We need a palletizing robot arm to sell to the companies that build packing and palletizing cells. They put it in the middle of a cell, hang guards and conveyors round it, and sell the whole line to food plants. Today they lose orders because they can't cover several pallets from one spot. Please design the arm, with whatever it stands on, and a gripper. The controller cabinet is separate and not your job. Plan on 400 a year. It's a mid-priced machine: cost matters, but not more than uptime.

It has to carry 160 kg at the flange, gripper included, and reach 3,159 mm from its centre, all the way round. The gripper picks open trays of 600 x 400 and 400 x 300 mm, up to 100 mm high and 40 kg a pick, and sets them tight against their neighbours. It also handles layer sheets and empty pallets 800 mm wide. Loads always stay level. Stacks start on a floor pallet about 2 m from the robot's centre and go up to 2 m. I want at least 120°/s on the main axes and 270°/s for turning the load, repeating within ±1 mm. If power or air fails, nothing may drop, and the robot must still know its position after a weekend switched off.

The foot must fit a 1.4 m square of floor, and the whole thing must stay under 2.5 t so a normal forklift crew can place it. Supply is three-phase 200 V, 9.5 kW. The hall is dusty and gets splashed, so IP54, and the gripper is wiped down every shift above open food. Customers swap grippers, so the flange must be ISO 9409-1-125-6-M10, with five air lines, 24 signal wires and a way for a fieldbus cable brought to the wrist.

# The design

**What the cell asks of the arm**

The load only moves, turns about a vertical axis and stays level, so four driven axes are enough. The payload moves with the wrist pivot, so it loads the lower arm with 160 × 9.81 × 1.25 = 1,960 N m and the upper arm with 160 × 9.81 × 1.4 = 2,200 N m.

Arms of 1,250 and 1,400 mm, opened to 169.5°, span 2,639 mm. With the shoulder 270 mm ahead of the swing axis and the flange 250 mm ahead of the wrist, reach is 3,159 mm.

Height sets the stand. At 2 m out, the jaws' lower edge rises to 900 + 880 + 1,243 + 374 − 300 − 745 = 2,352 mm. Without the 900 mm stand it would stop at 1,452 mm.

**Keeping motors and tilt off the arm**

| Choice | Taken | Alternative, and why it loses |
|---|---|---|
| Upper arm drive | At the shoulder, through crank and rear link | Motor and reducer at the elbow: 72 kg × 9.81 × 1.25 = 880 N m more on the lower arm |
| Level wrist | Two levelling rods and a rocker | A tilt motor must hold 160 × 9.81 × 0.25 = 390 N m and needs its own brake |
| Lower arm balance | Spring balancer | None: an estimated 5,700 N m with the arm level, against 3,838 rated |
| Tray grip | Side clamp | Cups find no top face on an open tray |

The linkage angles roughly centre each range. The upper rod's lever stands 38° up, so its working lever is never below 206 mm. The lower rod's never falls below 116 mm, which gives 390 / 0.116 = 3.4 kN from the payload at rest. The rod buckles only near 150 kN, so cast aluminium carries that.

The crank is 460 mm long and set 5° above the arm's line, which leaves levers of 119 and 123 mm at the two ends. At peak torque, with the arms folded, the rear link carries 9,596 / 0.119 = 81 kN. It is bowed backward because the pin lines close to 119 mm. Its 44 × 135 mm section sees about 130 MPa from that bow, so it is ductile iron, with its fatigue to be worked out.

**Torque on each axis**

| Axis | Motor and ratio | Rated / peak, N m | Speed |
|---|---|---|---|
| Swing | 4.4 kW, 135:1 | 3,136 / 7,840 | 140°/s |
| Lower arm | 4.4 kW, 159:1 | 3,838 / 9,596 | 140°/s |
| Upper arm | 4.4 kW, 159:1 | 3,838 / 9,596 | 140°/s |
| Flange | 1.3 kW, 60:1 | 426 / 1,181 | 305°/s |

The arm motors turn at 23.3 × 159 = 3,710 rpm, under their 4,000.

Two nested springs give 200 N/mm together and pull 11 to 35.5 kN. With the arm level they return 35.4 kN × 0.14 m = 4,950 N m. The worst place is near 45°: about 4,030 N m of gravity less 1,410 from the springs, which leaves 2,620. I allow for 2,750 N m. A counterweight on the crank leaves the upper arm's drive an estimated 2,100 N m.

Twelve M16 hold each shoulder reducer's carrier: 12 × 131 kN × 0.102 m × 0.15 = 24 kN m of grip, against 9.6 at the drive's peak.

**A hollow swing axis**

Cables rise through the swing reducer, so its motor stands beside it. A direct pinion would put the motor 180 mm from the axis, in the crank's sweep. An idler moves it out to 290 mm.

A fixed stop would block ±180°. A pawl that the dog throws over lets the turret pass. The dog clamps the turret's rim and slips at 27 kN m or more, absorbing about 9.4 kJ in 20°. The robot brings an estimated 8.6 kJ, so this thin margin is to be tested. A drive still pushing with 7.8 kN m leaves only (27 − 7.8) × 0.349 = 6.7 kJ, which misses the 8.6, so the dog must be clamped to slip above 9.5 / 0.349 + 7.8 = 35 kN m, with a tenth added to the estimate, and pawl and base worked out for the most its dry faces may grip.

**Elbow and upper arm**

The rear link sits to one side, so the right elbow bearing takes 71 of the 81 kN. Its shaft sees about 57 MPa. The casing round these pressed shafts is iron. The upper arm ahead of it is aluminium, since each kilogram at its tip costs 14 N m. At peak torque the splice's upper row carries 7,760 / 0.176 = 44 kN, against 240 kN of preload.

**A gripper that fits between trays**

Plain blades with rubber linings open to 653 mm and shut to 373 mm. A 50 mm cylinder presses with 990 N, which holds 2 × 990 × 0.7 = 1,390 N. Nothing reaches under the tray. The side plates lift 100 mm and then clear a neighbouring 100 mm tray by 25 mm. Hooks and pressers take empty pallets, and four cups take layer sheets. The ejector's vacuum fails with the air, so behind it the valve island has a check valve, a tank of 0.6 litres and a valve to let the sheet go, which is shut without power.

**Making 400 a year**

| Pieces | Material | Process |
|---|---|---|
| Base, turret, lower arm, crank, rear link, elbow casing, balancer bracket and drum | Ductile iron | Sand cast, milled |
| Gear case, motor adapters | Cast iron | Sand cast, milled |
| Counterweight | Cast steel | Sand cast, milled |
| Upper arm, rocker, rods, wrist housing | Aluminium A356 | Sand cast, milled |
| Pins and shafts | 42CrMo4 | Turned |
| Gears | 16MnCr5 | Hobbed, case-hardened |
| Balancer springs | Spring steel | Coiled |
| Stand | S235 | Laser cut, welded, seats faced |
| Gripper frame | Stainless 304 | Laser cut, folded, welded |

Sand casting suits this volume and makes hollow limbs in one piece. It asks for draft, mostly of 1°, about 3 mm of stock on machined faces and openings for the cores. The hand holes also serve the cables. Motors, reducers, bearings, cylinders and valves are bought.

**Cables and hoses**

The harness has about 650 mm of swing axis to twist along: 180 / 0.65 = 277° a metre, against 295 allowed for the thickest cable; so thin a margin needs a twist test. Its cores lie loose and greased there. The gripper's air and signals cross the flange in a rotary union with slip rings. A battery board keeps the encoders' turn counts, and its second socket allows a pack change without losing position.

**Assembly and service**

Base, swing reducer and turret are joined aside and bolted to the stand. Swing drive and balancer follow. Lower arm and crank go between the cheeks, and both reducers slide in from outside. Then come motors, elbow, upper arm, rear link, counterweight, wrist, rods, harness and gripper. Covers come off without disturbing the cable ties, and the battery has its own cover.

**Check against the brief**

| Target | Verdict |
|---|---|
| 160 kg at the flange | Met at rest on estimated loads: 2,750 and 2,100 N m against 3,838; full duty to be tested |
| 40 kg a pick | Mass met: 46 kg left beside an estimated 114 kg gripper. The grip of 1,390 N against 392 N assumes a friction of 0.7, to be tested on wet trays |
| 3,159 mm reach, all round | Met: 3,159 mm, ±180° |
| Trays, sheets, pallets | Sheets met: the cups pull 4 × 1,960 × 0.06 = 470 N, against 10 for a sheet of 1 kg. Pallets fit the hooks, 808 mm apart; their hold in a fast swing is to be tested. Trays missed in part: blade and lining leave at least 9 mm to the next tray at each jaw, and 400 x 300 trays are gripped only along their length or in pairs. The arm must push each tray home with the back of a blade; the time, the room for the gripper beside the stack, and whether trays slide on those below, are to be tested |
| Level load | Met by the rods within the upper arm's range. Missed if the controller lets the arm run past it to the dead point, until the limit switches named below are worked out |
| 2 m stacks | Met: from the floor, with the arms 77° apart, to 2,352 mm at 2 m; up to 2,241 mm at 2.4 m |
| 120 and 270°/s | Met by the gearing: 140 and 305°/s; with full load to be tested |
| ±1 mm | To be tested; swing gears and key alone allow about 0.5 mm of total play at full reach |
| Nothing drops | Arms met at rest: their brakes hold 50 × 159 = 7,950 N m against 2,750; stopping from full speed is to be worked out. The clamp locks by spring, but trays and pallets without air are to be tested. Missed in part for sheets: without air the tank holds them only until 0.6 × (60 − 5) / 100 = 0.33 litres of air have leaked in. That takes it from 60 kPa of vacuum to 5, where the cups still pull 4 × 1,960 × 0.005 = 39 N, against 10 N for a sheet of 1 kg. How long porous sheets hold is to be tested, and a larger tank or a pump on its own battery must cover the time to clear the cell. The lifted side plates sink as air leaks out, so their lifts need locks |
| Position kept | To be tested |
| 1.4 m square | Met: 1.2 m |
| Under 2.5 t | Not shown: the 2,245 kg mass budget, which counts 95 kg for the gripper, or 2,264 kg with 114, is an estimate only about a tenth under the limit; to be weighed |
| 200 V, 9.5 kW | 200 V met; power to be tested, as the motors' ratings add up to 14.5 kW; the controller must cap the draw from the supply at 9.5 kW, which may cost cycle time |
| IP54 | To be tested |
| Wiped gripper | Met for frame and rails: the frame is stainless, and welded end caps close its two tube beams, which would gather dirt if they were open. The rails need oil, so they are stainless, with food-grade oil. Missed for the screws: they are of class 12.9 steel, which rusts when it is wiped wet, so the gripper's must be stainless, A4-80, with torques to suit, and so must the hooks' steel washers. The aluminium cylinders and painted valve island are to be tested with the cleaning agents |
| Flange and services | Met: six M10 on 125 mm, five 8 mm air lines, 24 wires, and a tube of 12 mm bore for the fieldbus |
| Mid price | Not costed; to be done before release |
| Uptime | Not shown: the lives of reducers, bearings and balancer springs are to be worked out |

Still open:
- After a swing crash the turret may stand at 203°. The fence must allow for it, which the buyer is still to be asked, and the harness, then twisted past its limit, must be inspected.
- A full-speed crash of the lower arm can bring a few corners of the iron to yield, so those corners must be made stronger; until then arm, turret and reducer are inspected afterwards.
- The upper arm's own end positions are held only by the controller. Its buffers limit just its angle to the lower arm. Raised 38°, the arm brings its levelling lever to the dead point and the load can tip, so limit switches on the turret must watch the crank and cut the drives past either end. At full speed the dead point is only (38 − 15.5) / 140 = 0.16 s past the upper end, so the overrun is to be worked out, and the switches set further in if it is too long, which costs height.
- Heavy sections of the lower arm, elbow casing and upper arm may hide shrinkage, so the first castings are X-rayed.

The model below has none of these yet: the tighter dog, with pawl and base to match, the limit switches, the gripper's stainless screws and washers, the side plates' locks, the longer hold for sheets, and the stronger corners. All of them hold up its release.

design.py (build123d, millimetres) builds the pieces and their assembly, and ends with product, the parts list, where each made piece names the folder of its shop programs. Its other words: bodies: what moves as one, the first standing still; joins: how the copies of a body hold; joints: a tree, each at 0 in the pose drawn; stops: copies that meet at the end of a range; loops: pins that close a linkage; couples: gears, screws, belts and cables; followers: pushed along until they touch; springs: their two ends; order: each copy with the way it comes from, and how far; show: about six seconds of the product at work; stands: false if it is held, hung or bolted down; mounted: what a wall, door or bench holds; pushed: stays until it is moved on; yearly: how many are made in a year; spec: the ratings, loads, sizes and flows of such a product; drives: what moves each axis; tools: tool points with their payload; unit: two parts of one bought reducer or screw; harnesses: wires and cables with their ends, holds and runs, cut to length; tolerances: datums, sizes and fits that matter, by piece. Part 1 of 6:

FILE: design.py
"""Four-axis palletizing robot, 160 kg payload and 3,159 reach, on its pedestal, with a tray and pallet gripper.

Links are drawn in the home pose (lower arm upright, upper arm level): x forward, y to the robot's left, z up.
"""

import math
from contextlib import contextmanager
from functools import cache

from build123d import *
from build123d.topology import topo_explore_connected_faces


# ---------------------------------------------------------------- axes and pose
SHOULDER_X, SHOULDER_Z = 270, 880
LOWER_ARM, UPPER_ARM = 1250, 1400
FLANGE_X, FLANGE_Z = 250, -300
CRANK_LENGTH, CRANK_ANGLE = 460, 175  # drive parallelogram
ANCHOR_LENGTH, ANCHOR_ANGLE = 340, 155  # lower levelling parallelogram
LEVER_LENGTH, LEVER_ANGLE = 550, 38  # upper levelling parallelogram
SWING, LEAN, DROOP, TWIST = -6.5, -7, 18, 6.5
SWING_RANGE, LEAN_RANGE, DROOP_RANGE, TWIST_RANGE = (-180, 180), (-45, 90), (-15.5, 120), (-360, 360)

UP, DOWN, LEFT, RIGHT, FRONT, BACK = (0, 0, 1), (0, 0, -1), (0, 1, 0), (0, -1, 0), (1, 0, 0), (-1, 0, 0)


def polar(length, angle):
    return length * math.cos(math.radians(angle)), length * math.sin(math.radians(angle))


CRANK_PIN, ANCHOR_PIN, LEVER_PIN = polar(CRANK_LENGTH, CRANK_ANGLE), polar(ANCHOR_LENGTH, ANCHOR_ANGLE), polar(LEVER_LENGTH, LEVER_ANGLE)

# ---------------------------------------------------------------- foundry and shop
DRAFT, STOCK, LEAD_IN = 1, 3, 0.8
PITCH = {3: 0.5, 4: 0.7, 5: 0.8, 6: 1, 8: 1.25, 10: 1.5, 12: 1.75, 16: 2, 20: 2.5}
TAP_DRILL = {3: 2.5, 4: 3.3, 5: 4.2, 6: 5, 8: 6.8, 10: 8.5, 12: 10.2, 16: 14, 20: 17.5}
CLEAR = {3: 3.4, 4: 4.5, 5: 5.5, 6: 6.6, 8: 9, 10: 11, 12: 13.5, 16: 17.5, 20: 22}
SLIP, HARD_PRESS, SEAT = 0.06, 0.09, 0.02  # off a spigot; onto a pivot's shaft, onto a bearing's journal
TIGHT, TIGHTER = 0.04, 0.06  # off the bore for an outer ring that is pressed in, which makes it N7 in iron and P7 in aluminium
KEY_PROUD, KEY_PLAY, KEY_ROOM = 3, 0.1, 0.3  # DIN 6885: an h9 key in a D10 keyway, whose play moves the tool 0.13 at most
CORE_BEVEL = 1
EDGE_BREAK = 0.3  # on cut edges that a hand meets; where a chamfer mill or countersink makes it, it isn't drawn
DOWEL_DEPTH = 11
DOWEL, LARGE_DOWEL = dict(names=("Dowel", "Diamond pin"), d=8, length=20, depth=DOWEL_DEPTH), dict(names=("Large dowel", "Large diamond pin"), d=12, length=36, depth=18)
TOOL_DOWEL = dict(d=10, length=20, depth=DOWEL_DEPTH)  # relieved toward the register, so that it only sets the angle
# All cap screws are class 12.9, tightened to 74 (M10), 129 (M12), 319 (M16) and 620 N m (M20), which preloads them with 48, 70, 131 and 200 kN;
# only those of the swing dog get less.
CORD, GROOVE_WIDTH, GROOVE_DEPTH, SLEEVE_RING = 3, 4.2, 2.3, 7  # O-rings; the gear case's foot, the tool flange, the caps and the covers take liquid gasket

# ---------------------------------------------------------------- pedestal
PEDESTAL_HEIGHT, PEDESTAL_FOOT, ANCHOR_SPAN = 900, 1200, 1120
ANCHOR_HOLES = [(x * ANCHOR_SPAN / 2, y * ANCHOR_SPAN / 2) for x in (-1, 0, 1) for y in (-1, 0, 1) if x or y]
PEDESTAL_TOP, PEDESTAL_PLATE, PEDESTAL_WALL, PEDESTAL_LEAN = 880, 20, 8, 5
PEDESTAL_SEAT, SEAT_STOCK, PEDESTAL_PAD, PEDESTAL_PAD_AT = 4, 2, 146, 278  # four seats are faced after welding, and pads under the top double the bolts' thread
GUIDE_X, GUIDE_Z, GUIDE_WIDTH, GUIDE_REACH, GUIDE_TIE = 65, -190, 220, 140, 85

# ---------------------------------------------------------------- base
FOOT, FOOT_HEIGHT, FOOT_PAD, FOOT_ROUND = 720, 36, 175, 335
FOOT_BOLTS = [(sx * a / 2, sy * b / 2) for sx in (1, -1) for sy in (1, -1) for a, b in ((640, 540), (540, 640))]
FOOT_DOWELS = [(320, -220), (320, 220)]
FOOT_SOCKETS = [(-220, 300), (220, 300)]
FOOT_TAPS = [(sx * 295, sy * 215) for sx in (1, -1) for sy in (1, -1)]  # for the shipping brackets
BASE_RADIUS, BASE_HEIGHT, DECK_UNDER, DECK_TOP = 245, 195, 147, 174
BOX_BACK, BOX_FRONT, BOX_HALF, BOX_FLOOR, BOX_TOP, DUCT_TOP = -510, -418, 120, 10, 302, 140
PAWL_AT, PAWL_SEAT, PAWL_THICK, PAWL_BORE, PAWL_THROW = (BOX_BACK + 44, 0), 322, 20, 32.4, 35
PAWL_LUG = [(-30, 60, 12), (14, 35.6, 12), (43, 51, 12), (43, 112, 12), (-30, 112, 12)]  # from the pivot; the thrown pawl lies flat on its slanted face
PAWL_SPIGOT, PAWL_SUNK = 32, 12  # its bush stands in a bore of the base
DUCT_FLOOR, SADDLE_SHEET, SADDLE_TOP = 26, 5, 42  # the harness is tied to a saddle on the duct's floor
SADDLE_TIES, SADDLE_SCREWS = {"duct": (-320, 8), "tube": (-235, 56)}, [(-455, 0), (-455, 52)]
PANEL_THICK = 4
PANEL_SCREWS = [(y, z) for y in (-107, 107) for z in (30, 155, 280)]
POWER_PLUG = dict(socket="Power socket", hood="Power hood", at=(-62, 95), cut=112, screws=130, gland=44)  # size 24B
ENCODER_PLUG = dict(socket="Panel socket", hood="Cable hood", at=(2, 84), cut=65, screws=83, gland=36)  # size 10B
PANEL_PLUGS = {"power": POWER_PLUG, "encoders": ENCODER_PLUG}
PANEL_USER, PANEL_TUBE, PANEL_EARTH = (-62, 183), (66, 80), (76, 122)
PANEL_PORTS = [(-68 + 34 * k, 216) for k in range(5)]
BOARD_AT, BOARD_SIZE, BOARD_HOLES, STANDOFF = (36, 166), (84, 48), (74, 38), 10
BOARD_THICK, BOARD_SOCKETS = 1.6, {"J1": (-13, 13), "J2": (11, 13), "J3": (-11, -11)}  # pin 1 of two battery sockets and the output
BATTERY_AT, BATTERY_SIZE, HATCH, HATCH_COVER = (0, 258), (54, 20, 32), (116, 34), (150, 54)  # the pack comes out on its own cover

# ---------------------------------------------------------------- swing drive, RV-320C class
SWING_CASE, SWING_SPIGOT, SWING_CARRIER, SWING_RATIO = 440, 370, 330, 35.61
SWING_CASE_UNDER, TURRET_UNDER, SWING_BEARINGS = 203, 243, (196, 270)
SWING_CASE_BOLTS, SWING_CARRIER_BOLTS, SWING_GEAR_BOLTS = (410, 16, 11.25), (270, 12, 15), (176, 6, 0)
SWING_MODULE, SWING_TEETH, IDLER_TEETH, PINION_TEETH, BACKLASH = 2.5, 114, 44, 30, 0.15
SWING_GEAR_Z, SWING_GEAR_WIDTH, PULLER_TAPS = 305, 25, [(0, 120), (0, -120), (120, 0), (-120, 0)]
IDLER_RADIUS = SWING_MODULE * (SWING_TEETH + IDLER_TEETH) / 2
MOTOR_RADIUS = IDLER_RADIUS + SWING_MODULE * (IDLER_TEETH + PINION_TEETH) / 2
MOTOR_BEARING, GEAR_CASE_Z, SWING_MOTOR_Z, STUD_DEPTH = -100, 352, 520, 36
GEAR_CASE_BOLTS = [(-138, 58), (-138, -58), (-106, 84), (-25, -106)]
GEAR_CASE_DOWELS = [(-166, 26), (-58, -104)]
SLEEVE, SLEEVE_TOP, SWING_BORE, GREASE_IN, GREASE_OUT = 125, 376, 129, (-140, 0), (-60, 110)
SWING_DRAIN, SWING_DRAIN_Z = (0, 85), 158  # grease goes in over the gears, down through the reducer, and out at the base's left side

# ---------------------------------------------------------------- turret
DISC_RADIUS, DISC_UNDER, DISC_TOP = 350, 285, 320
TOWER_BACK, TOWER_WALL = 85, 24
TOWER = [(310, 278, 165, 280, 170), (450, 278, 165, 280, 170), (560, 338, 235, 283, 110), (660, 402, 276, 284, 50)]  # z, front, half width at front and back, corner
CHEEK_IN, CHEEK_OUT, HUB_OUT, HUB_RADIUS, DOG_RING = 225, 290, {1: 305, -1: 340}, 196, 245
CHEEK = [(82, 505, 15), (190, 505, 30), (400, 700, 40), (400, 880, 15), (82, 880, 15)]
CHEEK_RECESS = [(108, 535, 16), (178, 535, 20), (328, 676, 10), (200, 678, 120), (108, 738, 12)]
CHEEK_WINDOW = [(116, 545, 14), (174, 545, 14), (232, 602, 14), (232, 664, 14), (116, 664, 14)]
ANCHOR_ROWS = [(640, 86, 112, 242, 286), (770, 0, 112, 262, 304), (850, -50, 88, 280, 362), (945, -82, 30, 380, 436), (1024, -82, 6, 388, 436)]
GUARD, GUARD_WALL, GUARD_Z = 101.6, 2, (356, 656)  # a tube round the harness, where it rises out of the swing sleeve
MAST_BOLTS, MAST_TIE, BRANCH_TIE, MAST_SHEET, STRAP_AT, RECESS_FLOOR = [(136, -25), (136, 25)], 750, 610, 5, (142, 682), 268
MAST_X = (GUARD + MAST_SHEET) / 2
# The swing's dog and its shoe clamp the disc's rim, with five screws of 50 kN that stand in a slot. They slip at 27 kN m or more, against
# the drive's 7.8, and take 9.4 kJ in 20 degrees; the robot brings 8.6 kJ at full load, reach and speed. The dog is then set back.
# With the drive still pushing they take only 6.7 kJ, which is too little: before release they must be clamped to slip above 35 kN m
DOG_RADIUS, DOG_SEAT, DOG_THICK, SHOE_SEAT, SHOE_THICK = 322, PAWL_SEAT, 20, DISC_UNDER - 1, 10
DOG_ANGLES, DOG_SLIP, DOG_SLOT, DOG_WASHER = (-15, -7.5, 0, 7.5, 15), 20, 18, (17, 39, 4.2)
DOG_BOLTS, DOG_WING = [polar(DOG_RADIUS, angle) for angle in DOG_ANGLES], [(346, 36, 20), (328, 110, 8), (289, 97, 8), (302, 30, 20)]
DOG_TRACK, TRACK_HALF = [(280, -22), (268, 130), (246, 172)], 260  # milled from the front, in steps (x, y) round the tower
RIM_RADIUS = 325
SPARE_DOG_BOLTS = [polar(RIM_RADIUS, angle) for angle in (-55, -45, *range(45, 206, 10))]
SWITCH_TONGUE, SWITCH_TONGUE_ANGLE = [(275, 348), (402, 348, 2), (402, 358, 2), (346, 358, 20), (275, 376)], -30
TOE_BLOCK = [(-220, -222, 6), (-220, -268, 6), (-189, -291, 6), (-184, -222, 6)]
# Home: a gauge pin drops through the turret's disc into the base, and passes the right cheek's ring into the lower arm and into the crank;
# a two-pin gauge lines the flange up with the wrist housing
HOME_PIN, SWING_HOME, RING_RADIUS, RING_HOLE, HOME_ANGLES = 8, (-RIM_RADIUS, 0), 224, 14, {"lower arm": 75, "crank": 0}
RING_ANGLES, LIFTING_TAPS = range(-15, 151, 15), [(50, 1042), (88, 1042)]

# ---------------------------------------------------------------- shoulder drives, RV-500N class, measured out from the arm's middle
ARM_FACE, CARRIER_FACE, CASE_SEAT, ADAPTER_SEAT, ADAPTER_FLANGE, ADAPTER_FLAT, MOTOR_SEAT = 205, 200, 260, 292, 315, 326, 335
ARM_CASE, ARM_SPIGOT, ARM_CARRIER, ARM_RATIO = 325, 284, 245, 159
ARM_CASE_BOLTS, CARRIER_RING = (304, 16, 11.25), 228  # the O-ring lies outside the carrier's bolts
CARRIER_BOLTS = [polar(102, post + step) for post in (60, 180, 300) for step in (-24, -8, 8, 24)]  # twelve M16 in blind holes grip 24 kN m
ARM_BEARINGS, CARRIER_BOLT_SEAT, ECCENTRICS = (220, 282), 273, (144, 3)
# Grease goes in at the adapter's lower plug; the upper one vents the gear room. It passes the reducer along the eccentric shafts,
# gathers in a groove of the carrier's seat, and leaves under the hub of the lower arm or the crank
ADAPTER_PLUGS, GREASE_GROOVE, ARM_DRAIN, ARM_DRAIN_Y = [(114, 0), (-114, 0)], (122, 166), (-20, -69), 182
ARM_HUB, CRANK_HUB = 158, 150
CRANK_BEARING, CRANK_BEARING_Y = (100, 150, 24), -122

# ---------------------------------------------------------------- servo motors
LARGE_MOTOR = dict(square=180, flange=18, body=185, brake=252, length=297, cap=124, spigot=114.3, circle=200, screw=12, shaft=35, reach=79, key=10, tip=8, ring=130, socket=40)
SMALL_MOTOR = dict(square=130, flange=12, body=100, brake=150, length=190, cap=88, spigot=110, circle=145, screw=8, shaft=22, reach=58, key=6, tip=6, ring=118, socket=26)
SHROUD_HALF, SHROUD_FACE, SHROUD_BACK, SHROUD_LOW, SHROUD_HIGH = 108, 108, -60, -62, 310
SHROUD_SCREWS = [(10, -42), (55, -42)]
FAN_Z, FAN_ROUND, FAN_THICK, FAN_HOLES = 45, 164, 51, 138.5

# ---------------------------------------------------------------- pivots on taper roller bearings 32008X and 32012X
SMALL = dict(name="Small", bore=40, outer=68, width=19, collar=48, lip=62, cap=98, circle=83, thread=35, nut=52, dome=14)
LARGE = dict(name="Large", bore=60, outer=95, width=23, collar=72, lip=88, cap=130, circle=113, thread=55, nut=75, dome=16)
CAP_SPIGOT, CAP_FLANGE, SEAL, LIP, PIN_BOSS, PIN_GAP = 4, 7, 7, 8, 60, 3
SHIM = 0.5  # under each cap; its thickness is chosen to preload the pair
EYE = LIP + 2 * SMALL["width"] + CAP_SPIGOT
HUB_SEAL, HUB_WEB = 13, 20  # the rocker's bearings stand back to back on a web, with their load centres 62 apart
HUB = HUB_SEAL + 2 * LARGE["width"] + HUB_WEB + CAP_SPIGOT + 2
LINK_Y, FORK_HALF, FORK_GAP = -105, 67, 29
LOWER_ROD_Y, UPPER_ROD_Y, ROCKER_Y = 355, 170, 206
ELBOW_BOSS, ELBOW_EAR, WRIST_BOSS, WRIST_EAR, STUB_DEPTH = 102, 182, 120, 168, 50
# The elbow's bearings stand at the inner ends of their ears, 37.5 from the casing. At the drives' peak and full reach, the pressure
# at the edge of a shaft's seat changes by 47 MPa, of the 49 to 71 that its fit gives
ELBOW_SEAT, ELBOW_DEPTH, ELBOW_PRESS, ELBOW_HUB, ELBOW_SPACER = 80, 78, 0.1, 66, 27

# ---------------------------------------------------------------- links: rows of (station, low, high, right, left)
LOWER_ROWS = [(0, -25, 125, -143, 188), (400, -25, 125, -143, 142), (505, -25, 125, -122, 122), (880, -25, 125, -122, 122), (1090, -30, 125, -164, 164), (1160, -46, 112, -176, 176), (1250, -76, 80, -176, 176)]
LOWER_WALL, LOWER_COVER_Z, LOWER_COVER, LOWER_COVER_X = 14, 590, (140, 220), -36
SWITCH_CORE, SWITCH_FLOOR = (30, 82, 298, 338), -220  # the limit switch's seat is cored from inside the arm, as x from, x to, z from, z to
STOP_PAD = [(70, 90), (70, 200, 60), (112, 310), (130, 310), (130, 90)]  # the front wall is 55 thick where it lands on the buffers
FORK_WIDTH, FORK_ROOT, FORK_ROUND, SCOOP_Z, SCOOP_ANGLE = 2 * ELBOW_BOSS + 22, 1075, 30, 830, 24  # a sloping wall keeps the box closed up to the fork's root
CASING_ROWS = [(-458, -4, 84, -168, -42), (-385, 0, 122, -168, -36), (-290, 8, 162, -168, 30), (-190, 16, 180, -126, 92), (-130, 18, 180, -98, 98), (250, 18, 180, -98, 98)]
TAIL_PAD, CASING_MARKS = [(-340, 0), (-170, 0), (-170, 27), (-215, 40, 30), (-340, 32)], [(-109, 61), (-25, 122)]  # the pad backs the wall where it meets the buffer
CASING_WALL, CASING_PARTING, CASING_COVER_AT, CASING_COVER = 11, -62, (165, 100), (140, 130)
SPLICE_X, SPLICE_FLANGE, SPLICE_LOW, SPLICE_HIGH = 268, 22, -14, 192
SPLICE_BOLTS = [(y, z) for y in (-76, -38, 0, 38, 76) for z in (1, 177)]
SPLICE_DOWELS, SPLICE_WASHER = [(-57, 1), (57, 177)], (10.5, 25, 4)  # the washers bear on the aluminium with 121 MPa
SPLICE_RIBS, UPPER_BOSS, CORE_HOLES = 125, (990, 68), [(475, 18, 64), (1272, -50, 72)]  # a core hole is (x, z, diameter)
UPPER_ROWS = [(280, 18, 160, -92, 92), (480, 18, 157, -88, 88), (760, 2, 130, -83, 83), (1120, -35, 90, -78, 78), (1330, -56, 66, -114, 114), (1400, -58, 58, -114, 114)]
UPPER_WALL, UPPER_COVER_X, UPPER_COVER_Z, UPPER_COVER, UPPER_HOLE = 12, 875, -26, (150, 116), (128, 86)
TIE_SUNK, TIE_SCREWS, TIE_AT, TIE_SIDE, TIE_DROP = 11, [(0, -11), (0, 11)], 40, -26, 41  # a tie bridge is screwed to a lug in each hand hole, under the cover
TIE_SEATS = {"lower": (BACK, LOWER_COVER_X + TIE_SUNK, (0, LOWER_COVER_Z + 74)), "casing": (RIGHT, TIE_SUNK - ELBOW_BOSS, (CASING_COVER_AT[0] - 36, CASING_COVER_AT[1])),
             "upper": (DOWN, UPPER_COVER_Z + TIE_SUNK, (UPPER_COVER_X - 51, 0))}
REAR_LINK = [(-30, -42, 20), (-250, 290, 260), (-250, 985, 200), (-32, 1292, 20), (48, 1228, 20), (-52, 1030, 100), (-50, 925, 70), (-115, 835, 90), (-115, 340, 180), (-40, 165, 200), (46, 18, 20)]
REAR_LINK_HOLE, LINK_TAPS, ROCKER_TAPS = (-108, 945), [(-60, 110), (-60, 1150)], [(-95, 120), (80, 90), (320, 290)]
ROCKER_ROWS = [(-308, 102, 186, 274, 320), (-245, 62, 196, 268, 314), (-130, 5, 228, 212, 256), (0, -62, 262, 212, 256), (110, 68, 290, 212, 256), (330, 248, 346, 212, 256), (433, 304, 374, 212, 256)]
ROCKER_PAD, ROD_PAD = (180, 235), (380, 39)
CRANK_ARM = [(-124, 10, 12), (-230, 42, 100), (-440, 84, 20), (-500, -22, 20), (-585, -78, 20), (-585, -226, 14), (-440, -234, 14), (-436, -182, 14), (-60, -140, 12), (-128, -60, 90)]
WEIGHT_SEAT, WEIGHT_PLATE, WEIGHT_CORE, WEIGHT_PARTING, CRANK_PARTING = -604, 36, (-712, -65), -172, -167
WEIGHT_BOLTS, WEIGHT_EYES = [(y, z) for y in (-215, -355) for z in (-115, -180)], [(-728, -237), (-728, -385)]
WEIGHT_ROUND = 22  # the outlines below are those of the block inside this rounding
WEIGHT_PLAN = [(-862, -172), (-758, -392), (-648, -508), (-630, -508), (-623, -172)]
WEIGHT_SIDE = [(-600, 40), (-846, 40), (-862, -50), (-846, -148), (-680, -208), (-600, -208)]
WEIGHT_REAR = [(-172, 22), (-510, 15), (-498, -70), (-440, -160), (-372, -200), (-172, -205)]
LEAN_BUFFERS = [(414, y) for y in (-94, 0, 94)]  # met just past the range; they take the arm's 1.9 kJ at full speed before 94 degrees
LEAN_STOP = [(284, 560), (336, 560), (456, 690, 20), (456, 724, 3), (372, 724, 3), (372, 670, 10)]
LEAN_TIE = [(290, 580), (345, 580), (455, 690, 20), (455, 840), (290, 840)]  # hangs that block on the hub of the arm's reducer
LEAN_SILL = [(238, 490), (420, 490), (420, 660), (335, 660), (238, 520)]  # joins it to the other cheek, under the crank's sector
LEAN_RIB, LEAN_RIB_Y = [(160, 315), (258, 315), (258, 450), (400, 672), (376, 672), (250, 600, 80), (160, 450, 80)], (70, 106)  # two carry that block down to the disc
LEAN_LUG = [(-6, -142, 4), (-77, -206, 6), (-112, -168, 12), (-100, -100, 4)]  # meets the back of that block 3 degrees past the range
TAIL_BUFFER, TAIL_BUFFER_SEAT = (-104, 988), 6  # the casing's tail meets it at 170.4 degrees between the arms, 5 before iron would touch
ROCKER_BUFFER, ROCKER_BUFFER_SEAT = (-150, 150), 67
FOLD_BUFFER, FOLD_BUFFER_SEAT = (-60, 280), -15  # the crank's fork meets it just under 20 degrees between the arms
BUFFERS, BUFFER_SEAT = {"Buffer": (50, 30), "Lean buffer": (80, 30), "Tail buffer": (63, 60)}, LEAN_STOP[3][1]

# ---------------------------------------------------------------- balancer
TRUNNION_X, BALANCER_Y = -328, 125
BALANCER_PIN = polar(140, 195)
DRUM_RADIUS, DRUM_BACK, DRUM_FRONT, DRUM_WALL, DRUM_BOSS = 145, -228, 290, 12, 148
DRUM_BOLTS, DRUM_COVER_BOLTS = (260, 8, 22.5), (104, 3, 0)
LID, SPRING_FITTED, SPRING_FREE, ROD, SPRING_SEAT = 22, 430, 500, 40, 25
SPRING_STEP, SPRING_SPIGOT, SPRING_PLAY = 18, 14, 2  # seat and lid centre the outer spring on a step, and the inner one on a spigot on that step
OUTER_SPRING, INNER_SPRING = dict(outer=220, wire=28, coils=6.5, step=0), dict(outer=150, wire=20, coils=10.5, step=SPRING_STEP)
SPRINGS = {"Inner spring": INNER_SPRING, "Outer spring": OUTER_SPRING}
EYE_SHANK, EYE_GAP, EYE_PLAY, EYE_BALL = 110, 25, 1.5, (30, 40.7, 22)  # the rod end floats between the cored slot's walls
PIN_HALF, PIN_GROOVE, PIN_KEEPER, KEEPER_SEAT = 70, (20, 11), 67, 46  # the keeper screw stands 4 deep in the pin's groove, and holds it both ways
NEEDLE_BEARING, THRUST_WASHER, TRUNNION_DEPTH = (50, 58, 22), (32, 57.8, 1.5), 27
GUIDE_BUSH, ROD_WIPER = (ROD + 0.06, 50, 30), (ROD, 50, 7)
YOKE_IN, YOKE_OUT, YOKE_BACK, YOKE_FRONT, BRACKET_Z, BRACKET_FOOT = 152, 188, -408, -258, 350, 42
# The springs pull 11 to 35.5 kN, 530 above the foot. The foot is a horseshoe round the swing axis on eight M20
BRACKET_BOLTS = [*(polar(220, angle) for angle in range(115, 176, 15)), (-228, -100), (-226, -150), (-252, -196)]
BRACKET_DOWELS, BRACKET_RADII = [(-205, -190), (-55, 205)], (190, 264, 302)
BRACKET_TOE = [(-296, -60, 10), (-296, -225, 16), (-228, -262, 10), (-224, -216, 4), (-184, -214, 10), (-180, -60, 10)]
BRACKET_WING = [(-100, 166, 6), (34, 190, 8), (34, 250, 8), (-100, 284, 6)]
BRACKET_PADS = [(-300, -184, -212, 50), (-250, -110, 20, 200), (-250, 36, 170, 236)]  # on the turret, as x from, x to, y from, y to
GUSSET = [(-262, 700, 12), (-488, 700, 14), (-488, 632, 24), (-296, 420, 20), (-262, 420, 12)]
GUSSET_RECESS = [(-302, 682, 16), (-436, 682, 16), (-436, 630, 20), (-302, 478, 12)]

# ---------------------------------------------------------------- wrist, RV-50C class
WRIST_UNDER, WRIST_TRAY, WRIST_MOTOR_Z = -182, -138, -76
WRIST_CASE, WRIST_SPIGOT, WRIST_CARRIER, WRIST_CASE_UNDER, WRIST_OUTPUT, WRIST_RATIO = 222, 182, 150, -253, -270, 32.54
WRIST_CASE_BOLTS, WRIST_GEAR_BOLTS, FLANGE_BOLTS = (204, 8, 22.5), (86, 4, 45), (108, 6, 15)
WRIST_MODULE, WRIST_TEETH, WRIST_PINION_TEETH, WRIST_GEAR_Z, WRIST_GEAR_WIDTH = 2, 65, 35, -154, 18
WRIST_MOTOR_Y = -WRIST_MODULE * (WRIST_TEETH + WRIST_PINION_TEETH) / 2
WRIST_BEARINGS, WRIST_BORE, WRIST_SLEEVE, WRIST_TAPS = (-245, -194), 52, 50, [(120, 50), (330, -20), (400, 140)]
TOOL_FLANGE, TOOL_REGISTER, TOOL_BOLTS = 160, 80, (125, 6, 30)  # ISO 9409-1-125-6-M10
WRIST_DRAIN, FLANGE_RIM_Z = (-42, 0), -280  # the wrist's grease leaves through the reducer and the flange's rim
SLEEVE_END, UNION, UNION_COLLAR, UNION_HEIGHT, UNION_PORT, UNION_STAY = -92, 58, 14, 62, 40, (0, 58)  # the rotary union on the wrist's sleeve
WRIST_SIDE = [(-52, -40, 20), (75, -178, 20), (215, -178, 12), (215, -120, 12), (120, -95, 90), (50, 40, 20)]
LEVER_ROWS = [(-176, 76, 382, 126, 163), (-40, -48, 382, 126, 163), (45, 20, 400, 126, 163), (150, 170, 446, 126, 163), (190, 228, 450, 122, 160), (272, 352, 452, 88, 136), (339, 392, 474, 88, 136)]
SERVICE_X, SERVICE_Y, SERVICE_Z, SERVICE_SHEET = (212, 368), (22, 122), (62, 172), 3
SERVICE_SCREWS = [(250, 100), (330, 100)]
SERVICE_PORTS = [(234 + 28 * k, 98) for k in range(5)]
SERVICE_USER, SERVICE_TUBE, WRIST_TIE = (280, 52), (335, 52), (112, 30, -8)

# ---------------------------------------------------------------- gripper, from the tool flange
GRIP_HUB, GRIP_DECK, GRIP_SHEET, GRIP_HALF = 12, -235, 6, 390
GRIP_MIDDLE, GRIP_SIDE, GRIP_LIP, GRIP_BOTTOM = 112, 403, 115, -745
NECK_GAP, NECK_SHEET, NECK_HALF, NECK_FOOT = 60, 10, 48, 215  # the necks reach across the ribs, and two webs close them into a box
WEB_Y, WEB_SHEET, WEB_BOTTOM = 42, 8, -175
# Each side plate rides outside the deck's lip on a guided cylinder, and is drawn at the low end of its stroke. Lifted, with its hook open,
# it stands 25 above a neighbouring tray 100 high
SIDE_PLATE, SIDE_FLANGE, SIDE_SHEET, SIDE_Y, SIDE_Z, SIDE_STROKE = (-10, 330), 102, 4, -13, (-720, -345), 100
SIDE_MIDDLE, SHORT_LIP = sum(SIDE_PLATE) / 2, -280
SLIDE_SIZE, SLIDE_Z, SLIDE_RODS, SLIDE_YOKE = (150, 48), (-442, -252), 90, 12
SIDE_SCREWS, GROMMET_AT, GROMMET_HOLE, GROMMET_BORE = [(SIDE_MIDDLE + x, z) for x in (-65, 65) for z in (-272, -335)], (44, -520), 30, 11
# The jaws are plain blades with rubber linings, and nothing reaches under the load. They open to 653 and shut to 373, for trays of 600 x 400
# either way round, and of 400 x 300 lengthwise or in pairs. They press with 990 N at 6 bar, and carry 1,390 N at a friction of 0.7.
# The rod lock closes by spring and holds 1,600 N without air; it also stops the jaw after 10, when a tray is let go
CLAMP_X, CLAMP_HALF, CLAMP_SHEET, CLAMP_STROKE, CLAMP_BAR, LINING = -320, 190, 6, 280, (470, 34), (372, 90, 3)
RIB_Y, RIB_DEPTH, GUSSET_Y, GUSSET_SHEET = 197, 70, 184, 5
GUSSET_WIDTH, GUSSET_END, KNEE = 50, -595, (150, 90)  # the gussets stand behind the jaws and end above the next tray; the knees lie 360 above the blades' edge
RAIL_Y, RAIL_SPAN, RAIL_HEIGHT, CARRIAGE_X = 160, (-325, 155), 28, (-278, -168)
RAIL_BED, BED_HALF, CARRIAGE_PAD = 10, (16, 34), 6  # beds and pads are milled after welding; each bed keeps a shoulder for its rail
RAIL_SCREWS, RAIL_SEAT, UNIT_FOOT = range(RAIL_SPAN[0] + 30, RAIL_SPAN[1], 60), 9.7, 6
CYLINDER_SPAN, CYLINDER_SQUARE, ROD_LOCK, CYLINDER_FEET = (-25, 430), 65, 72, (90, 290)
CYLINDER_SCREWS = [(x, y) for x in CYLINDER_FEET for y in (-39, 39)]
CYLINDER_Z, STOP_X = -325, 345
HOOK_PIVOT, HOOK_THICK, HOOK_OPEN = (54, -680), 8, 90  # shut, they span a pallet 800 wide
HOOK = [(-22, 24, 18), (22, 24, 18), (22, -14, 20), (-55, -160, 10), (-55, -207, 3), (-10, -207, 3), (-10, -217, 3), (-85, -237, 12), (-85, -150, 20), (-22, -14, 20)]
# Cups and pressers are drawn at the low end of their strokes; lifted, they stand above a tray 100 high.
# Two pressers of 295 N, ahead of the hooks and behind them, squeeze an empty pallet's 22 deck onto the ledges, 4 before their stroke ends
CUP_LIFT = dict(name="Cup", stroke=200, hollow=True, places=[(-86, -243), (-368, 320), (-368, 28), (368, 235)])  # for layer sheets
PRESSER = dict(name="Presser", stroke=250, hollow=False, places=[(-368, 160), (290, 245)])
LIFT_BARREL, LIFT_DEAD, LIFT_NOSE, LIFT_HEAD, LIFT_PORT = 30, 69, 13, 26, 13
LIFT_SCREWS, PRESSER_FOOT = [(0, -28), (0, 28)], (80, 52)
DECK_TIE, LIP_TIE = (0, 235), (52, -325)
BEAM_SQUARE, BEAM_WALL, BEAM_CORNER, BEAM_HALF = 50, 3, 5, 140
VALVES_AT, VALVES_SIZE, TANK_SIZE = (-205, 60), (110, 130, 260), (100, 124, 60)  # the vacuum tank stands on the valve island
JUNCTION_AT, JUNCTION_SIZE, JUNCTION_GLANDS = (195, -160), (260, 200, 255), [(12 - 24 * k, 160) for k in range(4)]


# ================================================================ drawing aids
FEATURES = []  # what is cut after the blank is made, in order; the machine programs are written from this list
PLANES = {"X": Plane.YZ, "Y": Plane.XZ, "Z": Plane.XY}


def point(axis, at, level):
    """The point at a level along an axis; across X it is given as (y, z), across Y as (x, z), across Z as (x, y)."""
    u, v = at
    return Vector({"X": (level, u, v), "Y": (u, level, v), "Z": (u, v, level)}[axis])


def axis_of(way):
    return "XYZ"[[abs(c) for c in way].index(1)]


def facing(way, level, at=(0, 0)):
    """A place on a face, with its z out of that face."""
    return Location(Plane(point(axis_of(way), at, level), x_dir=LEFT if way[0] else FRONT, z_dir=way))


def circle_of(diameter, count, start=0, at=(0, 0)):
    return [shifted(polar(diameter / 2, start + 360 * k / count), at) for k in range(count)]


def corners_of(width, height, at=(0, 0)):
    return [(at[0] + a * width / 2, at[1] + b * height / 2) for a, b in ((-1, -1), (1, -1), (1, 1), (-1, 1))]


def shifted(a, b):
    return a[0] + b[0], a[1] + b[1]


def mirrored(half):
    """An outline from its half on the side of +v."""
    return half + [(u, -v, *rest) for u, v, *rest in half[::-1]]


def oblong(u0, u1, v0, v1, radius=0):
    return [(u0, v0, radius), (u1, v0, radius), (u1, v1, radius), (u0, v1, radius)]


def outline(corners, axis="Z", level=0):
    """A closed wire through corners (u, v) or (u, v, radius)."""
    spots, ends, edges = [point(axis, c[:2], level) for c in corners], [], []
    for k, (corner, here) in enumerate(zip(corners, spots)):
        radius = corner[2] if len(corner) > 2 else 0
        a, b = (spots[k - 1] - here).normalized(), (spots[(k + 1) % len(spots)] - here).normalized()
        half = math.acos(max(-1, min(1, a.dot(b)))) / 2
        run = radius / math.tan(half)
        ends.append((here + a * run, here + (a + b).normalized() * (radius / math.sin(half) - radius) if radius else None, here + b * run))
    for k, (start, middle, end) in enumerate(ends):
        if middle is not None:
            edges.append(Edge.make_three_point_arc(start, middle, end))
        edges.append(Edge.make_line(end, ends[(k + 1) % len(ends)][0]))
    return Wire(edges)


def prism(corners, axis, low, high):
    return Solid.extrude(Face(outline(corners, axis, low)), point(axis, (0, 0), high - low))


def rod(diameter, axis, low, high, at=(0, 0)):
    return Solid.make_cylinder(diameter / 2, abs(high - low), Plane(point(axis, at, min(low, high)), z_dir=point(axis, (0, 0), 1)))


def spun(profile, axis="Z", at=(0, 0)):
    """A solid of revolution through (diameter, level) or (diameter, level, corner radius)."""
    face = Face(outline([(p[0] / 2, *p[1:]) for p in profile], "Y"))
    return Solid.revolve(face, 360, Axis.Z).moved(facing(tuple(point(axis, (0, 0), 1)), 0, at))


def boss(radius, axis, low, high, parting, edge=4, at=(0, 0)):
    """A cast round with rounded edges, and draft away from the parting."""
    parting = min(max(parting, low), high)
    across = lambda level: 2 * (radius - abs(level - parting) * math.tan(math.radians(DRAFT)))
    crest = [(2 * radius, parting)] if low < parting < high else []
    return spun([(0, low), (across(low), low, edge * (parting - low > edge)), *crest, (across(high), high, edge * (high - parting > edge)), (0, high)], axis, at)


def bevelled(corners, axis, low, high, edge=2):
    """A cast plate that lies in a core, with bevelled edges and no draft."""
    solid = prism(corners, axis, low, high)
    return solid.chamfer(edge, None, solid.faces().filter_by(PLANES[axis]).edges())


def bevel_cored(piece, *levels):
    """Bevels the square edges that a core would leave round the faces at these levels of y."""
    part = piece.part
    faces = [face for face in part.faces().filter_by(Axis.Y) if round(face.center().Y) in levels]
    sides = {edge: [Face(side).normal_at(edge @ 0.5) for side in topo_explore_connected_faces(edge, part)] for face in faces for edge in face.edges()}
    chamfer([edge for edge, (a, b) in sides.items() if abs(a.dot(b)) < 0.6 and not edge.is_interior], CORE_BEVEL)


def slab(corners, axis, low, high, parting, edge=5):
    """A cast plate with rounded edges, and draft away from the parting."""
    if axis == "Y":
        low, high, parting = -high, -low, -parting
    parting, face, halves = min(max(parting, low), high), Face(outline(corners)), []
    face = face if face.normal_at().Z > 0 else Face(outline(corners[::-1]))
    for depth in (high - parting, low - parting):
        if depth:
            half = Solid.extrude_taper(face, (0, 0, abs(depth)), DRAFT)
            if 0 < edge < abs(depth):
                half = half.fillet(edge, half.faces().sort_by(Axis.Z)[-1].edges())
            halves.append(half if depth > 0 else half.mirror(Plane.XY))
    whole = halves[0].fuse(halves[1]) if len(halves) > 1 else halves[0]
    return whole.moved(Location(PLANES[axis].offset(parting)))


def beam(rows, axis, edge, parting=None, wall=0, draft=DRAFT):
    """A cast limb along X or Z through rounded sections, with draft along Y; with wall, the room inside it."""
    wires = []
    for station, low, high, right, left in rows:
        low, high, right, left = low + wall, high - wall, right + wall, left - wall
        crest = (right + left) / 2 if parting is None else parting
        a, b = ((side - crest) * math.tan(math.radians(draft)) for side in (right, left))
        section = [(right, low - a, edge), (crest, low, 0), (left, low + b, edge), (left, high - b, edge), (crest, high, 0), (right, high + a, edge)]
        wires.append(outline(section if axis == "X" else [(v, y, r) for y, v, r in section], axis, station))
    return Solid.make_loft(wires, ruled=True)


def remove(*solids):
    add(list(solids), mode=Mode.SUBTRACT)


def sunk(profile, way, level, places):
    tool = spun(profile)
    remove(*(tool.moved(facing(way, level, at)) for at in places))


def faced(way, level):
    """Mills off all that stands beyond a plane."""
    remove(rod(4000, "Z", 0, 50).moved(facing(way, level)))
    FEATURES.append(dict(kind="face", way=way, level=level))


def padded(way, level, at, size, height=8, radius=11, angle=0):
    """Mills a flat seat of a size, with its floor at level."""
    remove(prism([(*c, radius) for c in corners_of(*size)], "Z", 0, height).moved(facing(way, level, at) * Rot(0, 0, angle)))
    FEATURES.append(dict(kind="pad", way=way, level=level, at=at, size=size, height=height, radius=radius, angle=angle))


def bored(way, level, diameter, depth, at=(0, 0), fit=False, island=0, through=False):
    """Mills a round recess from the face at level; a fit is finished to H7 and has a lead-in."""
    mouth = [(diameter, -LEAD_IN), (diameter + 2 * LEAD_IN, 0)] if fit else [(diameter, 0)]
    sunk([(island, -depth), (diameter, -depth), *mouth, (island, 0)], way, level, [at])
    FEATURES.append(dict(kind="bore", way=way, level=level, at=at, d=diameter, depth=depth, fit=fit, island=island, through=through))


def eased(way, level, diameter, at):
    """The lead-in at the far end of a through bore."""
    bored(way, level, diameter, 2, at, fit=True)


def broken(way, *levels, depth=0, window=None):
    """Breaks the square edges of the faces at these levels; with a depth, of the sloping faces that lie so far under it, in a window (u from, u to, v from, v to)."""
    FEATURES.extend(dict(kind="edges", way=way, level=level, depth=depth, window=window) for level in levels)


def countersunk(way, level, diameter, places):
    """Breaks the mouths of holes that stay open."""
    FEATURES.append(dict(kind="sink", way=way, level=level, places=places, d=round(0.7 * diameter), depth=1, mouth=diameter + 2 * EDGE_BREAK))


def grooved(way, level, ring, at=(0, 0)):
    """The groove for an O-ring of this bore."""
    bored(way, level, ring + CORD + GROOVE_WIDTH, GROOVE_DEPTH, at, island=ring + CORD - GROOVE_WIDTH)


def slotted(way, level, radius, angle, width, depth):
    """Mills a slot right through, along an arc about Z that runs so far to either side of X."""
    low, high = sorted((level, level - depth * sum(way)))
    arc = Solid.revolve(Face(outline(oblong(radius - width / 2, radius + width / 2, low, high), "Y")), 2 * angle, Axis.Z)
    remove(arc.moved(Rot(0, 0, -angle)))
    pierced("Z", low, high, width, [polar(radius, -angle), polar(radius, angle)])
    FEATURES.append(dict(kind="slot", way=way, level=level, radius=radius, angle=angle, width=width, depth=depth, through=True))


def drilled(way, level, diameter, depth, places, ream=False):
    sunk([(0, 0), (diameter, 0), (diameter, -depth), (0, -depth)], way, level, places)
    FEATURES.append(dict(kind="ream" if ream else "drill", way=way, level=level, places=places, d=diameter, depth=depth))


def spotted(way, level, diameter, height, places):
    """Flat seats for screw heads, with their floor at level."""
    sunk([(0, height), (diameter, height), (diameter, 0), (0, 0)], way, level, places)
    FEATURES.append(dict(kind="spot", way=way, level=level + height * sum(way), places=places, d=diameter, depth=height))


def tapped(way, level, size, depth, places, deep=None):
    """deep: the drill goes on so far, as a grease way."""
    drill, deep = TAP_DRILL[size], deep or depth + 2 * PITCH[size]
    sunk([(0, 0), (size, 0), (size, -depth), (drill, -depth), (drill, -deep), (0, -deep)], way, level, places)
    FEATURES.append(dict(kind="tap", way=way, level=level, places=places, d=drill, depth=deep, size=size, thread=depth))


def pierced(axis, low, high, diameter, places):
    """Holes that come with the blank: laser cut, cored or bought."""
    remove(*(rod(diameter, axis, low, high, at) for at in places))


def tie_slots(axis, low, high, at, span=24, turn=0):
    """Two slots in sheet for a cable tie."""
    size = (14, 6) if turn else (6, 14)
    remove(*(prism([(*c, 1.5) for c in corners_of(*size, spot)], axis, low, high) for spot in circle_of(span, 2, turn, at)))


def turned(outside, inside=(), threads=(), grooves=(), necks=()):
    """A lathe piece from steps of (diameter, from, to), with chamfered ends. A thread is (diameter, pitch, free end, shoulder), and has its relief.

    A groove is (the bore that its O-ring seals in, level); a neck is (its diameter, the diameter beside it, from, to)."""
    def side(steps, sign):
        line = []
        for k, (diameter, low, high) in enumerate(steps):
            before, after = (0 <= j < len(steps) and sign * steps[j][0] > sign * diameter - 3 * LEAD_IN or diameter < 16 or high - low < 3 * LEAD_IN for j in (k - 1, k + 1))
            edge = diameter - 2 * sign * LEAD_IN
            line += ([(diameter, low)] if before else [(edge, low), (diameter, low + LEAD_IN)]) + ([(diameter, high)] if after else [(diameter, high - LEAD_IN), (edge, high)])
        return line

    outer, inner = side(outside, 1), side(inside or [(0, outside[0][1], outside[-1][2])], -1)
    add(spun(outer + inner[::-1]))
    for diameter, pitch, end, shoulder in threads:
        other = shoulder + math.copysign(2 * pitch, end - shoulder)
        remove(spun(oblong(diameter - 1.6 * pitch, diameter + 0.1, shoulder, other)))
    grooves = [(bore - 2 * GROOVE_DEPTH, bore, level - GROOVE_WIDTH / 2, level + GROOVE_WIDTH / 2) for bore, level in grooves]
    for groove in (*grooves, *necks):
        remove(spun(oblong(*groove)))
    FEATURES.append(dict(kind="turn", outer=outer, inner=inner, threads=threads, grooves=grooves, necks=necks))


def toothed(module, teeth, low, high):
    """Cuts involute teeth of 20 degrees into a blank; a tooth lies on +x."""
    pitch, pressure = module * teeth / 2, math.radians(20)
    base, root, tip = pitch * math.cos(pressure), pitch - 1.25 * module, pitch + 1.05 * module
    involute = lambda angle: math.tan(angle) - angle
    half = lambda r: math.degrees((math.pi * module / 2 - BACKLASH) / (2 * pitch) + involute(pressure) - involute(math.acos(min(1, base / r))))
    flank, edges = [(root, half(root) + math.degrees(0.08 * module / root)), *((r, half(r)) for r in (pitch - 0.85 * module, pitch, tip))], []
    for k in range(teeth):
        rising, falling, following = ([Vector(polar(r, 360 * n / teeth + sign * a)) for r, a in flank] for n, sign in ((k, -1), (k, 1), (k + 1, -1)))
        edges += [Edge.make_line(*rising[:2]), Edge.make_three_point_arc(*rising[1:]), Edge.make_line(rising[3], falling[3])]
        edges += [Edge.make_three_point_arc(*falling[:0:-1]), Edge.make_line(falling[1], falling[0]), Edge.make_line(falling[0], following[0])]
    remove(Solid.extrude(Face(Wire.make_circle(tip + 2), [Wire(edges)]), (0, 0, high - low)).moved(Pos(0, 0, low)))
    FEATURES.append(dict(kind="teeth", module=module, teeth=teeth, low=low, high=high))


def key_of(motor, low, high, play=0, room=0):
    return prism(oblong(0, motor["shaft"] / 2 + KEY_PROUD + room, -(motor["key"] + play) / 2, (motor["key"] + play) / 2), "Z", low, high)


def keyway(motor, low, high):
    """For a DIN 6885 key."""
    remove(key_of(motor, low, high, KEY_PLAY, KEY_ROOM))
    FEATURES.append(dict(kind="keyway", width=motor["key"] + KEY_PLAY, to=motor["shaft"] / 2 + KEY_PROUD + KEY_ROOM, low=low, high=high))


def flat_sheet(corners, thickness):
    add(prism(corners, "Z", 0, thickness))
    FEATURES.append(dict(kind="sheet", thickness=thickness))


def folded_sheet(path, thickness, axis, low, high):
    """Sheet bent along a path of its middle line, with an inner radius of 1.5 thicknesses."""
    spots, radius, sides = [Vector(p) for p in path], 1.5 * thickness, {1: [], -1: []}
    ways = [(b - a).normalized() for a, b in zip(spots, spots[1:])]
    for here, a, b in zip(spots, [ways[0], *ways], [*ways, ways[-1]]):
        across, turn = Vector(UP).cross(a + b) / (1 + a.dot(b)) * (thickness / 2), a.cross(b).Z
        for sign, line in sides.items():
            corner = here + across * sign
            line.append((corner.X, corner.Y, 0 if abs(turn) < 1e-9 else radius + thickness * (turn * sign < 0)))
    add(prism(sides[1] + sides[-1][::-1], axis, low, high))
    FEATURES.append(dict(kind="sheet", thickness=thickness, path=path, axis=axis, low=low, high=high, radius=radius))


def brushed(piece):
    """Breaks the cut edges of sheet that is too large for the tumbler. Screw holes are left."""
    sheet = next(f for f in reversed(FEATURES) if f["kind"] == "sheet")
    sheet["unbrushed"] = piece.part
    skin = [face for face in piece.faces() if 2 * face.area > sheet["thickness"] * sum(edge.length for edge in face.edges())]
    edges = [edge for face in skin for wire in face.wires() if wire.length > 60 for edge in wire.edges()]
    chamfer([edge for edge in edges if edges.count(edge) == 1], EDGE_BREAK)


def ring(bore, outer, width):
    with BuildPart() as piece:
        add(spun(oblong(bore, outer, 0, width)))
    return piece.part


def on_gear_case(at):
    """From the swing motor's own plan to the turret's."""
    spot = Vector(MOTOR_RADIUS + at[0], at[1]).rotate(Axis.Z, MOTOR_BEARING)
    return (spot.X, spot.Y, *at[2:])


def cap_screws(size, at=(0, 0)):
    return circle_of(size["circle"], 4, 45, at)


def cover_screws(size, at=(0, 0)):
    return corners_of(size[0] - 22, size[1] - 22, at)


def ear_bore(way, level, size, depth, at):
    """A fork's ear takes a seal, one bearing and a cap."""
    bored(way, level, size["outer"], depth, at, fit=True, through=True)
    tapped(way, level, 6, 14, cap_screws(size, at))


def eye_bore(way, level, size, at):
    """An eye takes a seal, two bearings against a shoulder, and a cap."""
    depth = 2 * size["width"] + CAP_SPIGOT
    bored(way, level, size["outer"], depth, at, fit=True)
    bored(way, level - depth * sum(way), size["lip"], LIP, at, fit=True, through=True)
    tapped(way, level, 6, 14, cap_screws(size, at))


def pin_bore(way, level, at):
    """A boss takes a flanged pin."""
    bored(way, level, SMALL["collar"], PIN_BOSS, at, fit=True, through=True)
    tapped(way, level, 6, 14, cap_screws(SMALL, at))


def tie_seat(name):
    """The face of a hand hole's lug, with its x toward the middle of the hole."""
    way, level, at = TIE_SEATS[name]
    return facing(way, level, at) * Rot(0, 0, 90 * (way == BACK))


def tie_lug(name):
    return prism(oblong(-28, 9, -19, 19, 5), "Z", -17, 0).moved(tie_seat(name))


def tie_taps(name):
    way, level, at = TIE_SEATS[name]
    tapped(way, level, 6, 12, [shifted(at, screw[::-1] if way == BACK else screw) for screw in TIE_SCREWS])

# ================================================================ castings, each as poured and as machined
GEAR_CASE_FOOT = [(-182, -45, 30), (-138, -86, 20), (-45, -122, 16), (8, -122, 16), (8, 122, 16), (-45, 122, 16), (-138, 86, 20), (-182, 45, 30)]
GEAR_CASE_SEAT = [*GEAR_CASE_FOOT[:4], (8, 52, 2), (-60, 57, 2), (-60, 69, 9), (-93, 69, 2), (-93, 103, 10), *GEAR_CASE_FOOT[6:]]  # clear of the cheek above it
IDLER_AT = (IDLER_RADIUS - MOTOR_RADIUS, 0)
GEAR_POCKETS = [(119, IDLER_AT), (94, (0, 0))]
SHOULDER_AT, ELBOW_AT, WRIST_AT, FLANGE_AT = (SHOULDER_X, SHOULDER_Z), (0, LOWER_ARM), (UPPER_ARM, 0), (FLANGE_X, 0)


def cast_base():
    half, parting = FOOT / 2, BOX_FLOOR
    quarter = [(half, half - FOOT_PAD, 20), (half, half, 22), (half - FOOT_PAD, half, 20), (130, 290, 20), (-130, 290, 20)]
    foot = [(*tuple(Vector(x, y).rotate(Axis.Z, 90 * k))[:2], r) for k in range(4) for x, y, r in quarter]
    with BuildPart() as piece:
        add(slab(foot, "Z", -STOCK, FOOT_HEIGHT, parting, 4))
        add(boss(FOOT_ROUND, "Z", -STOCK, FOOT_HEIGHT - 6, parting))
        add(spun([(0, 20), (2 * BASE_RADIUS + 50, 20), (2 * BASE_RADIUS + 49, 33), (2 * BASE_RADIUS + 3, 34, 18), (2 * BASE_RADIUS - 3, BASE_HEIGHT, 5), (0, BASE_HEIGHT)]))
        add(slab(oblong(BOX_FRONT - 20, -170, 5 - BOX_HALF, BOX_HALF - 5, 14), "Z", parting, DUCT_TOP, parting, 8))
        add(slab(oblong(BOX_BACK - 2 * STOCK, BOX_FRONT, -BOX_HALF - 3, BOX_HALF + 3, 12), "Z", parting, BOX_TOP, parting, 5))
        for side in (1, -1):  # lugs that the stop pawl is thrown against
            add(slab([(PAWL_AT[0] + x, side * y, r) for x, y, r in PAWL_LUG], "Z", BOX_TOP - 8, PAWL_SEAT + PAWL_THICK, parting, 4))
        add(boss(28, "Z", BOX_TOP - 8, PAWL_SEAT + STOCK, parting, 0, PAWL_AT))
        add(boss(16, "Z", DUCT_TOP - 8, DUCT_TOP + 8, parting, 3, SWING_HOME))
        remove(spun([(0, -20), (436, -20), (430, DECK_UNDER - STOCK, 20), (0, DECK_UNDER - STOCK)]))
        remove(spun([(0, DECK_TOP + 9), (392, DECK_TOP + 9, 4), (396, 220), (0, 220)]), rod(SLEEVE - 2 * STOCK, "Z", 100, 200))
        remove(*(spun([(0, -5), (42, -5), (36, 6), (0, 6)], "Z", at) for at in FOOT_TAPS))
        remove(prism(oblong(-96, 96, DUCT_FLOOR, DUCT_TOP - 14, 12), "X", BOX_BACK - 20, -150))
        remove(prism(oblong(-96, 96, DUCT_FLOOR, BOX_TOP - 26, 12), "X", BOX_BACK - 20, BOX_FRONT - 16))
    return piece.part


def make_base():
    with BuildPart() as piece:
        add(cast_base())
        tapped(UP, FOOT_HEIGHT, 8, FOOT_HEIGHT + 6, FOOT_TAPS)
        faced(DOWN, 0)
        bored(UP, DECK_TOP + 12, 380, 6)
        bored(UP, DECK_TOP + 6, SWING_CARRIER, 6, fit=True)
        bored(UP, DECK_TOP, 140, 8)
        bored(UP, DECK_TOP - 8, SLEEVE, 24, fit=True, through=True)
        grooved(UP, DECK_TOP, 200)
        drilled(UP, DECK_TOP, CLEAR[16], 34, circle_of(*SWING_CARRIER_BOLTS))
        spotted(DOWN, DECK_UNDER, 30, 5, circle_of(*SWING_CARRIER_BOLTS))
        spotted(UP, FOOT_HEIGHT - 2, 42, 4, FOOT_BOLTS)
        drilled(UP, FOOT_HEIGHT, CLEAR[20], FOOT_HEIGHT, FOOT_BOLTS)
        drilled(UP, FOOT_HEIGHT, LARGE_DOWEL["d"], FOOT_HEIGHT + 1, FOOT_DOWELS, ream=True)
        drilled(UP, FOOT_HEIGHT, 20, FOOT_HEIGHT + 1, FOOT_SOCKETS, ream=True)
        faced(BACK, BOX_BACK)
        tapped(BACK, BOX_BACK, 6, 14, PANEL_SCREWS)
        tapped(DOWN, BOX_FLOOR, 8, DUCT_FLOOR - BOX_FLOOR + 3, SADDLE_SCREWS)
        bored(UP, PAWL_SEAT + 5, 60, 5, PAWL_AT)
        bored(UP, PAWL_SEAT, PAWL_SPIGOT, PAWL_SUNK, PAWL_AT, fit=True)
        tapped(UP, PAWL_SEAT - PAWL_SUNK, 16, 22, [PAWL_AT])
        drilled(UP, DUCT_TOP + 8, HOME_PIN, 12, [SWING_HOME], ream=True)
        drilled(UP, DECK_TOP, 12, DECK_TOP - SWING_DRAIN_Z, [SWING_DRAIN])
        tapped(LEFT, BASE_RADIUS, 20, 19, [(0, SWING_DRAIN_Z)], BASE_RADIUS + 8 - SWING_DRAIN[1])
    return piece.part


def tower(wall=0):
    rows = [(DISC_TOP + 2, *TOWER[0][1:]), *TOWER[1:], (760, 466, 277, 284, 50)] if wall else TOWER
    back = TOWER_BACK - bool(wall)
    return Solid.make_loft([outline([(back, wall - rear), (front - wall, wall * 0.6 - fore, r - wall), (front - wall, fore - wall * 0.6, r - wall), (back, rear - wall)], "Z", z) for z, front, fore, rear, r in rows], ruled=True)


def cast_turret():
    anchor = shifted(SHOULDER_AT, ANCHOR_PIN)
    anchor_out = LOWER_ROD_Y + EYE / 2 + PIN_GAP + PIN_BOSS
    with BuildPart() as piece:
        add(tower())
        remove(tower(TOWER_WALL))
        add(boss(DISC_RADIUS, "Z", DISC_UNDER, DISC_TOP, 300))
        add(boss(BASE_RADIUS, "Z", TURRET_UNDER - STOCK, 295, 300))
        add(boss(178, "Z", 310, GEAR_CASE_Z - 2, 300, 8))
        add(boss(100, "Z", 340, 370, 300, 6))
        add(slab([on_gear_case(c) for c in GEAR_CASE_SEAT], "Z", 310, GEAR_CASE_Z + STOCK, 300, 0))
        add(boss(57, "Z", 310, GEAR_CASE_Z + STOCK, 300, 0, on_gear_case((0, 0))))
        for pad in BRACKET_PADS:
            add(slab(oblong(*pad, 14), "Z", 310, BRACKET_Z + STOCK, 300, 0).intersect(boss(BRACKET_RADII[2] - 2, "Z", 300, 360, 300, 0)))
        add(boss(28, "Z", 310, BRACKET_Z + STOCK, 300, 0, BRACKET_BOLTS[-1]))
        add(slab(TOE_BLOCK, "Z", 310, 420, 300, 3))  # ahead of the bracket's toe
        rim = boss(DISC_RADIUS - 2, "Z", SHOE_SEAT - STOCK, DOG_SEAT + STOCK, 300, 0)
        track = [(x + STOCK, y + 12) for k in (1, 2) for x, y in ((DOG_TRACK[k - 1][0], DOG_TRACK[k][1]), DOG_TRACK[k])]
        add(prism(mirrored([*track, (track[-1][0], TRACK_HALF), (DISC_RADIUS, TRACK_HALF)]), "Z", 300, 340).intersect(rim))
        add(slab(oblong(track[-1][0] + 4, DISC_RADIUS + 10, -TRACK_HALF, TRACK_HALF, 5), "Z", 270, 300, 300, 0).intersect(rim))
        add(bevelled(SWITCH_TONGUE, "Y", -17, 17, 1).moved(Rot(0, 0, SWITCH_TONGUE_ANGLE)))  # for the optional zone switch
        add([bevelled(LEAN_STOP, "Y", -138, CHEEK_IN + 12), bevelled(LEAN_TIE, "Y", CHEEK_IN + 4, CASE_SEAT)])
        add(prism(LEAN_SILL, "Y", -CHEEK_IN - 25, -LEAN_RIB_Y[1] + 4).intersect(tower(TOWER_WALL / 2)))
        add([bevelled(LEAN_RIB, "Y", *sorted(side * y for y in LEAN_RIB_Y)) for side in (1, -1)])
        remove(rod(560, "Y", -212, -160, SHOULDER_AT))  # way for the crank's sector
        for side in (1, -1):
            span = lambda a, b: sorted((side * a, side * b))
            add(slab(CHEEK, "Y", *span(CHEEK_IN + 10, CHEEK_OUT + 3), side * 255, 8))
            add(boss(HUB_RADIUS, "Y", *span(CHEEK_IN, HUB_OUT[side]), side * 255, 7, SHOULDER_AT))
        dog_ring = boss(DOG_RING, "Y", -CHEEK_OUT, -258, -270, 4, SHOULDER_AT)
        add(dog_ring.cut(prism([(0, 1020), (95, 900), (270, 880), (440, 790), (520, 700), (520, 600), (0, 600)], "Y", -300, -250)))
        add(slab([(31, 1062, 10), (32, 985, 20), (84, 880, 10), (130, 1062, 10)], "Y", -CHEEK_OUT - 6, -252, -270, 5))  # lifting ear, kept clear of the cutter that faces the gear case's seat
        add(slab(oblong(300, 336, 1112, 1144, 5), "Y", -284, -260, -270, 3))  # lug for the zero mark
        add(beam(ANCHOR_ROWS, "Z", 10))
        add(boss(54, "Y", anchor_out - PIN_BOSS, anchor_out + STOCK, 413, 3, anchor))
        for side in (1, -1):
            span = lambda a, b: sorted((side * a, side * b))
            remove(rod(ARM_SPIGOT - 2 * STOCK, "Y", *span(215, 350), SHOULDER_AT))
            remove(rod(350 - 2 * STOCK, "Y", *span(CASE_SEAT + STOCK, 350), SHOULDER_AT))
            remove(prism(CHEEK_RECESS, "Y", *span(RECESS_FLOOR, 300)))
            remove(prism(CHEEK_WINDOW, "Y", *span(200, 300)))
        bevel_cored(piece, *(side * y for side in (1, -1) for y in (RECESS_FLOOR, CHEEK_OUT + 3)))
        remove(rod(SMALL["collar"] - 2 * STOCK, "Y", 370, 460, anchor))
        remove(*(rod(d - 2 * STOCK, "Z", GEAR_CASE_Z - 50, GEAR_CASE_Z + 10, on_gear_case(at)) for d, at in GEAR_POCKETS))
        remove(spun([(0, 230), (SWING_SPIGOT - 2 * STOCK, 230), (SWING_SPIGOT - 2 * STOCK, 285), (304, 285), (302, 335, 3), (144, 335), (144, 380), (0, 380)]))
    return piece.part
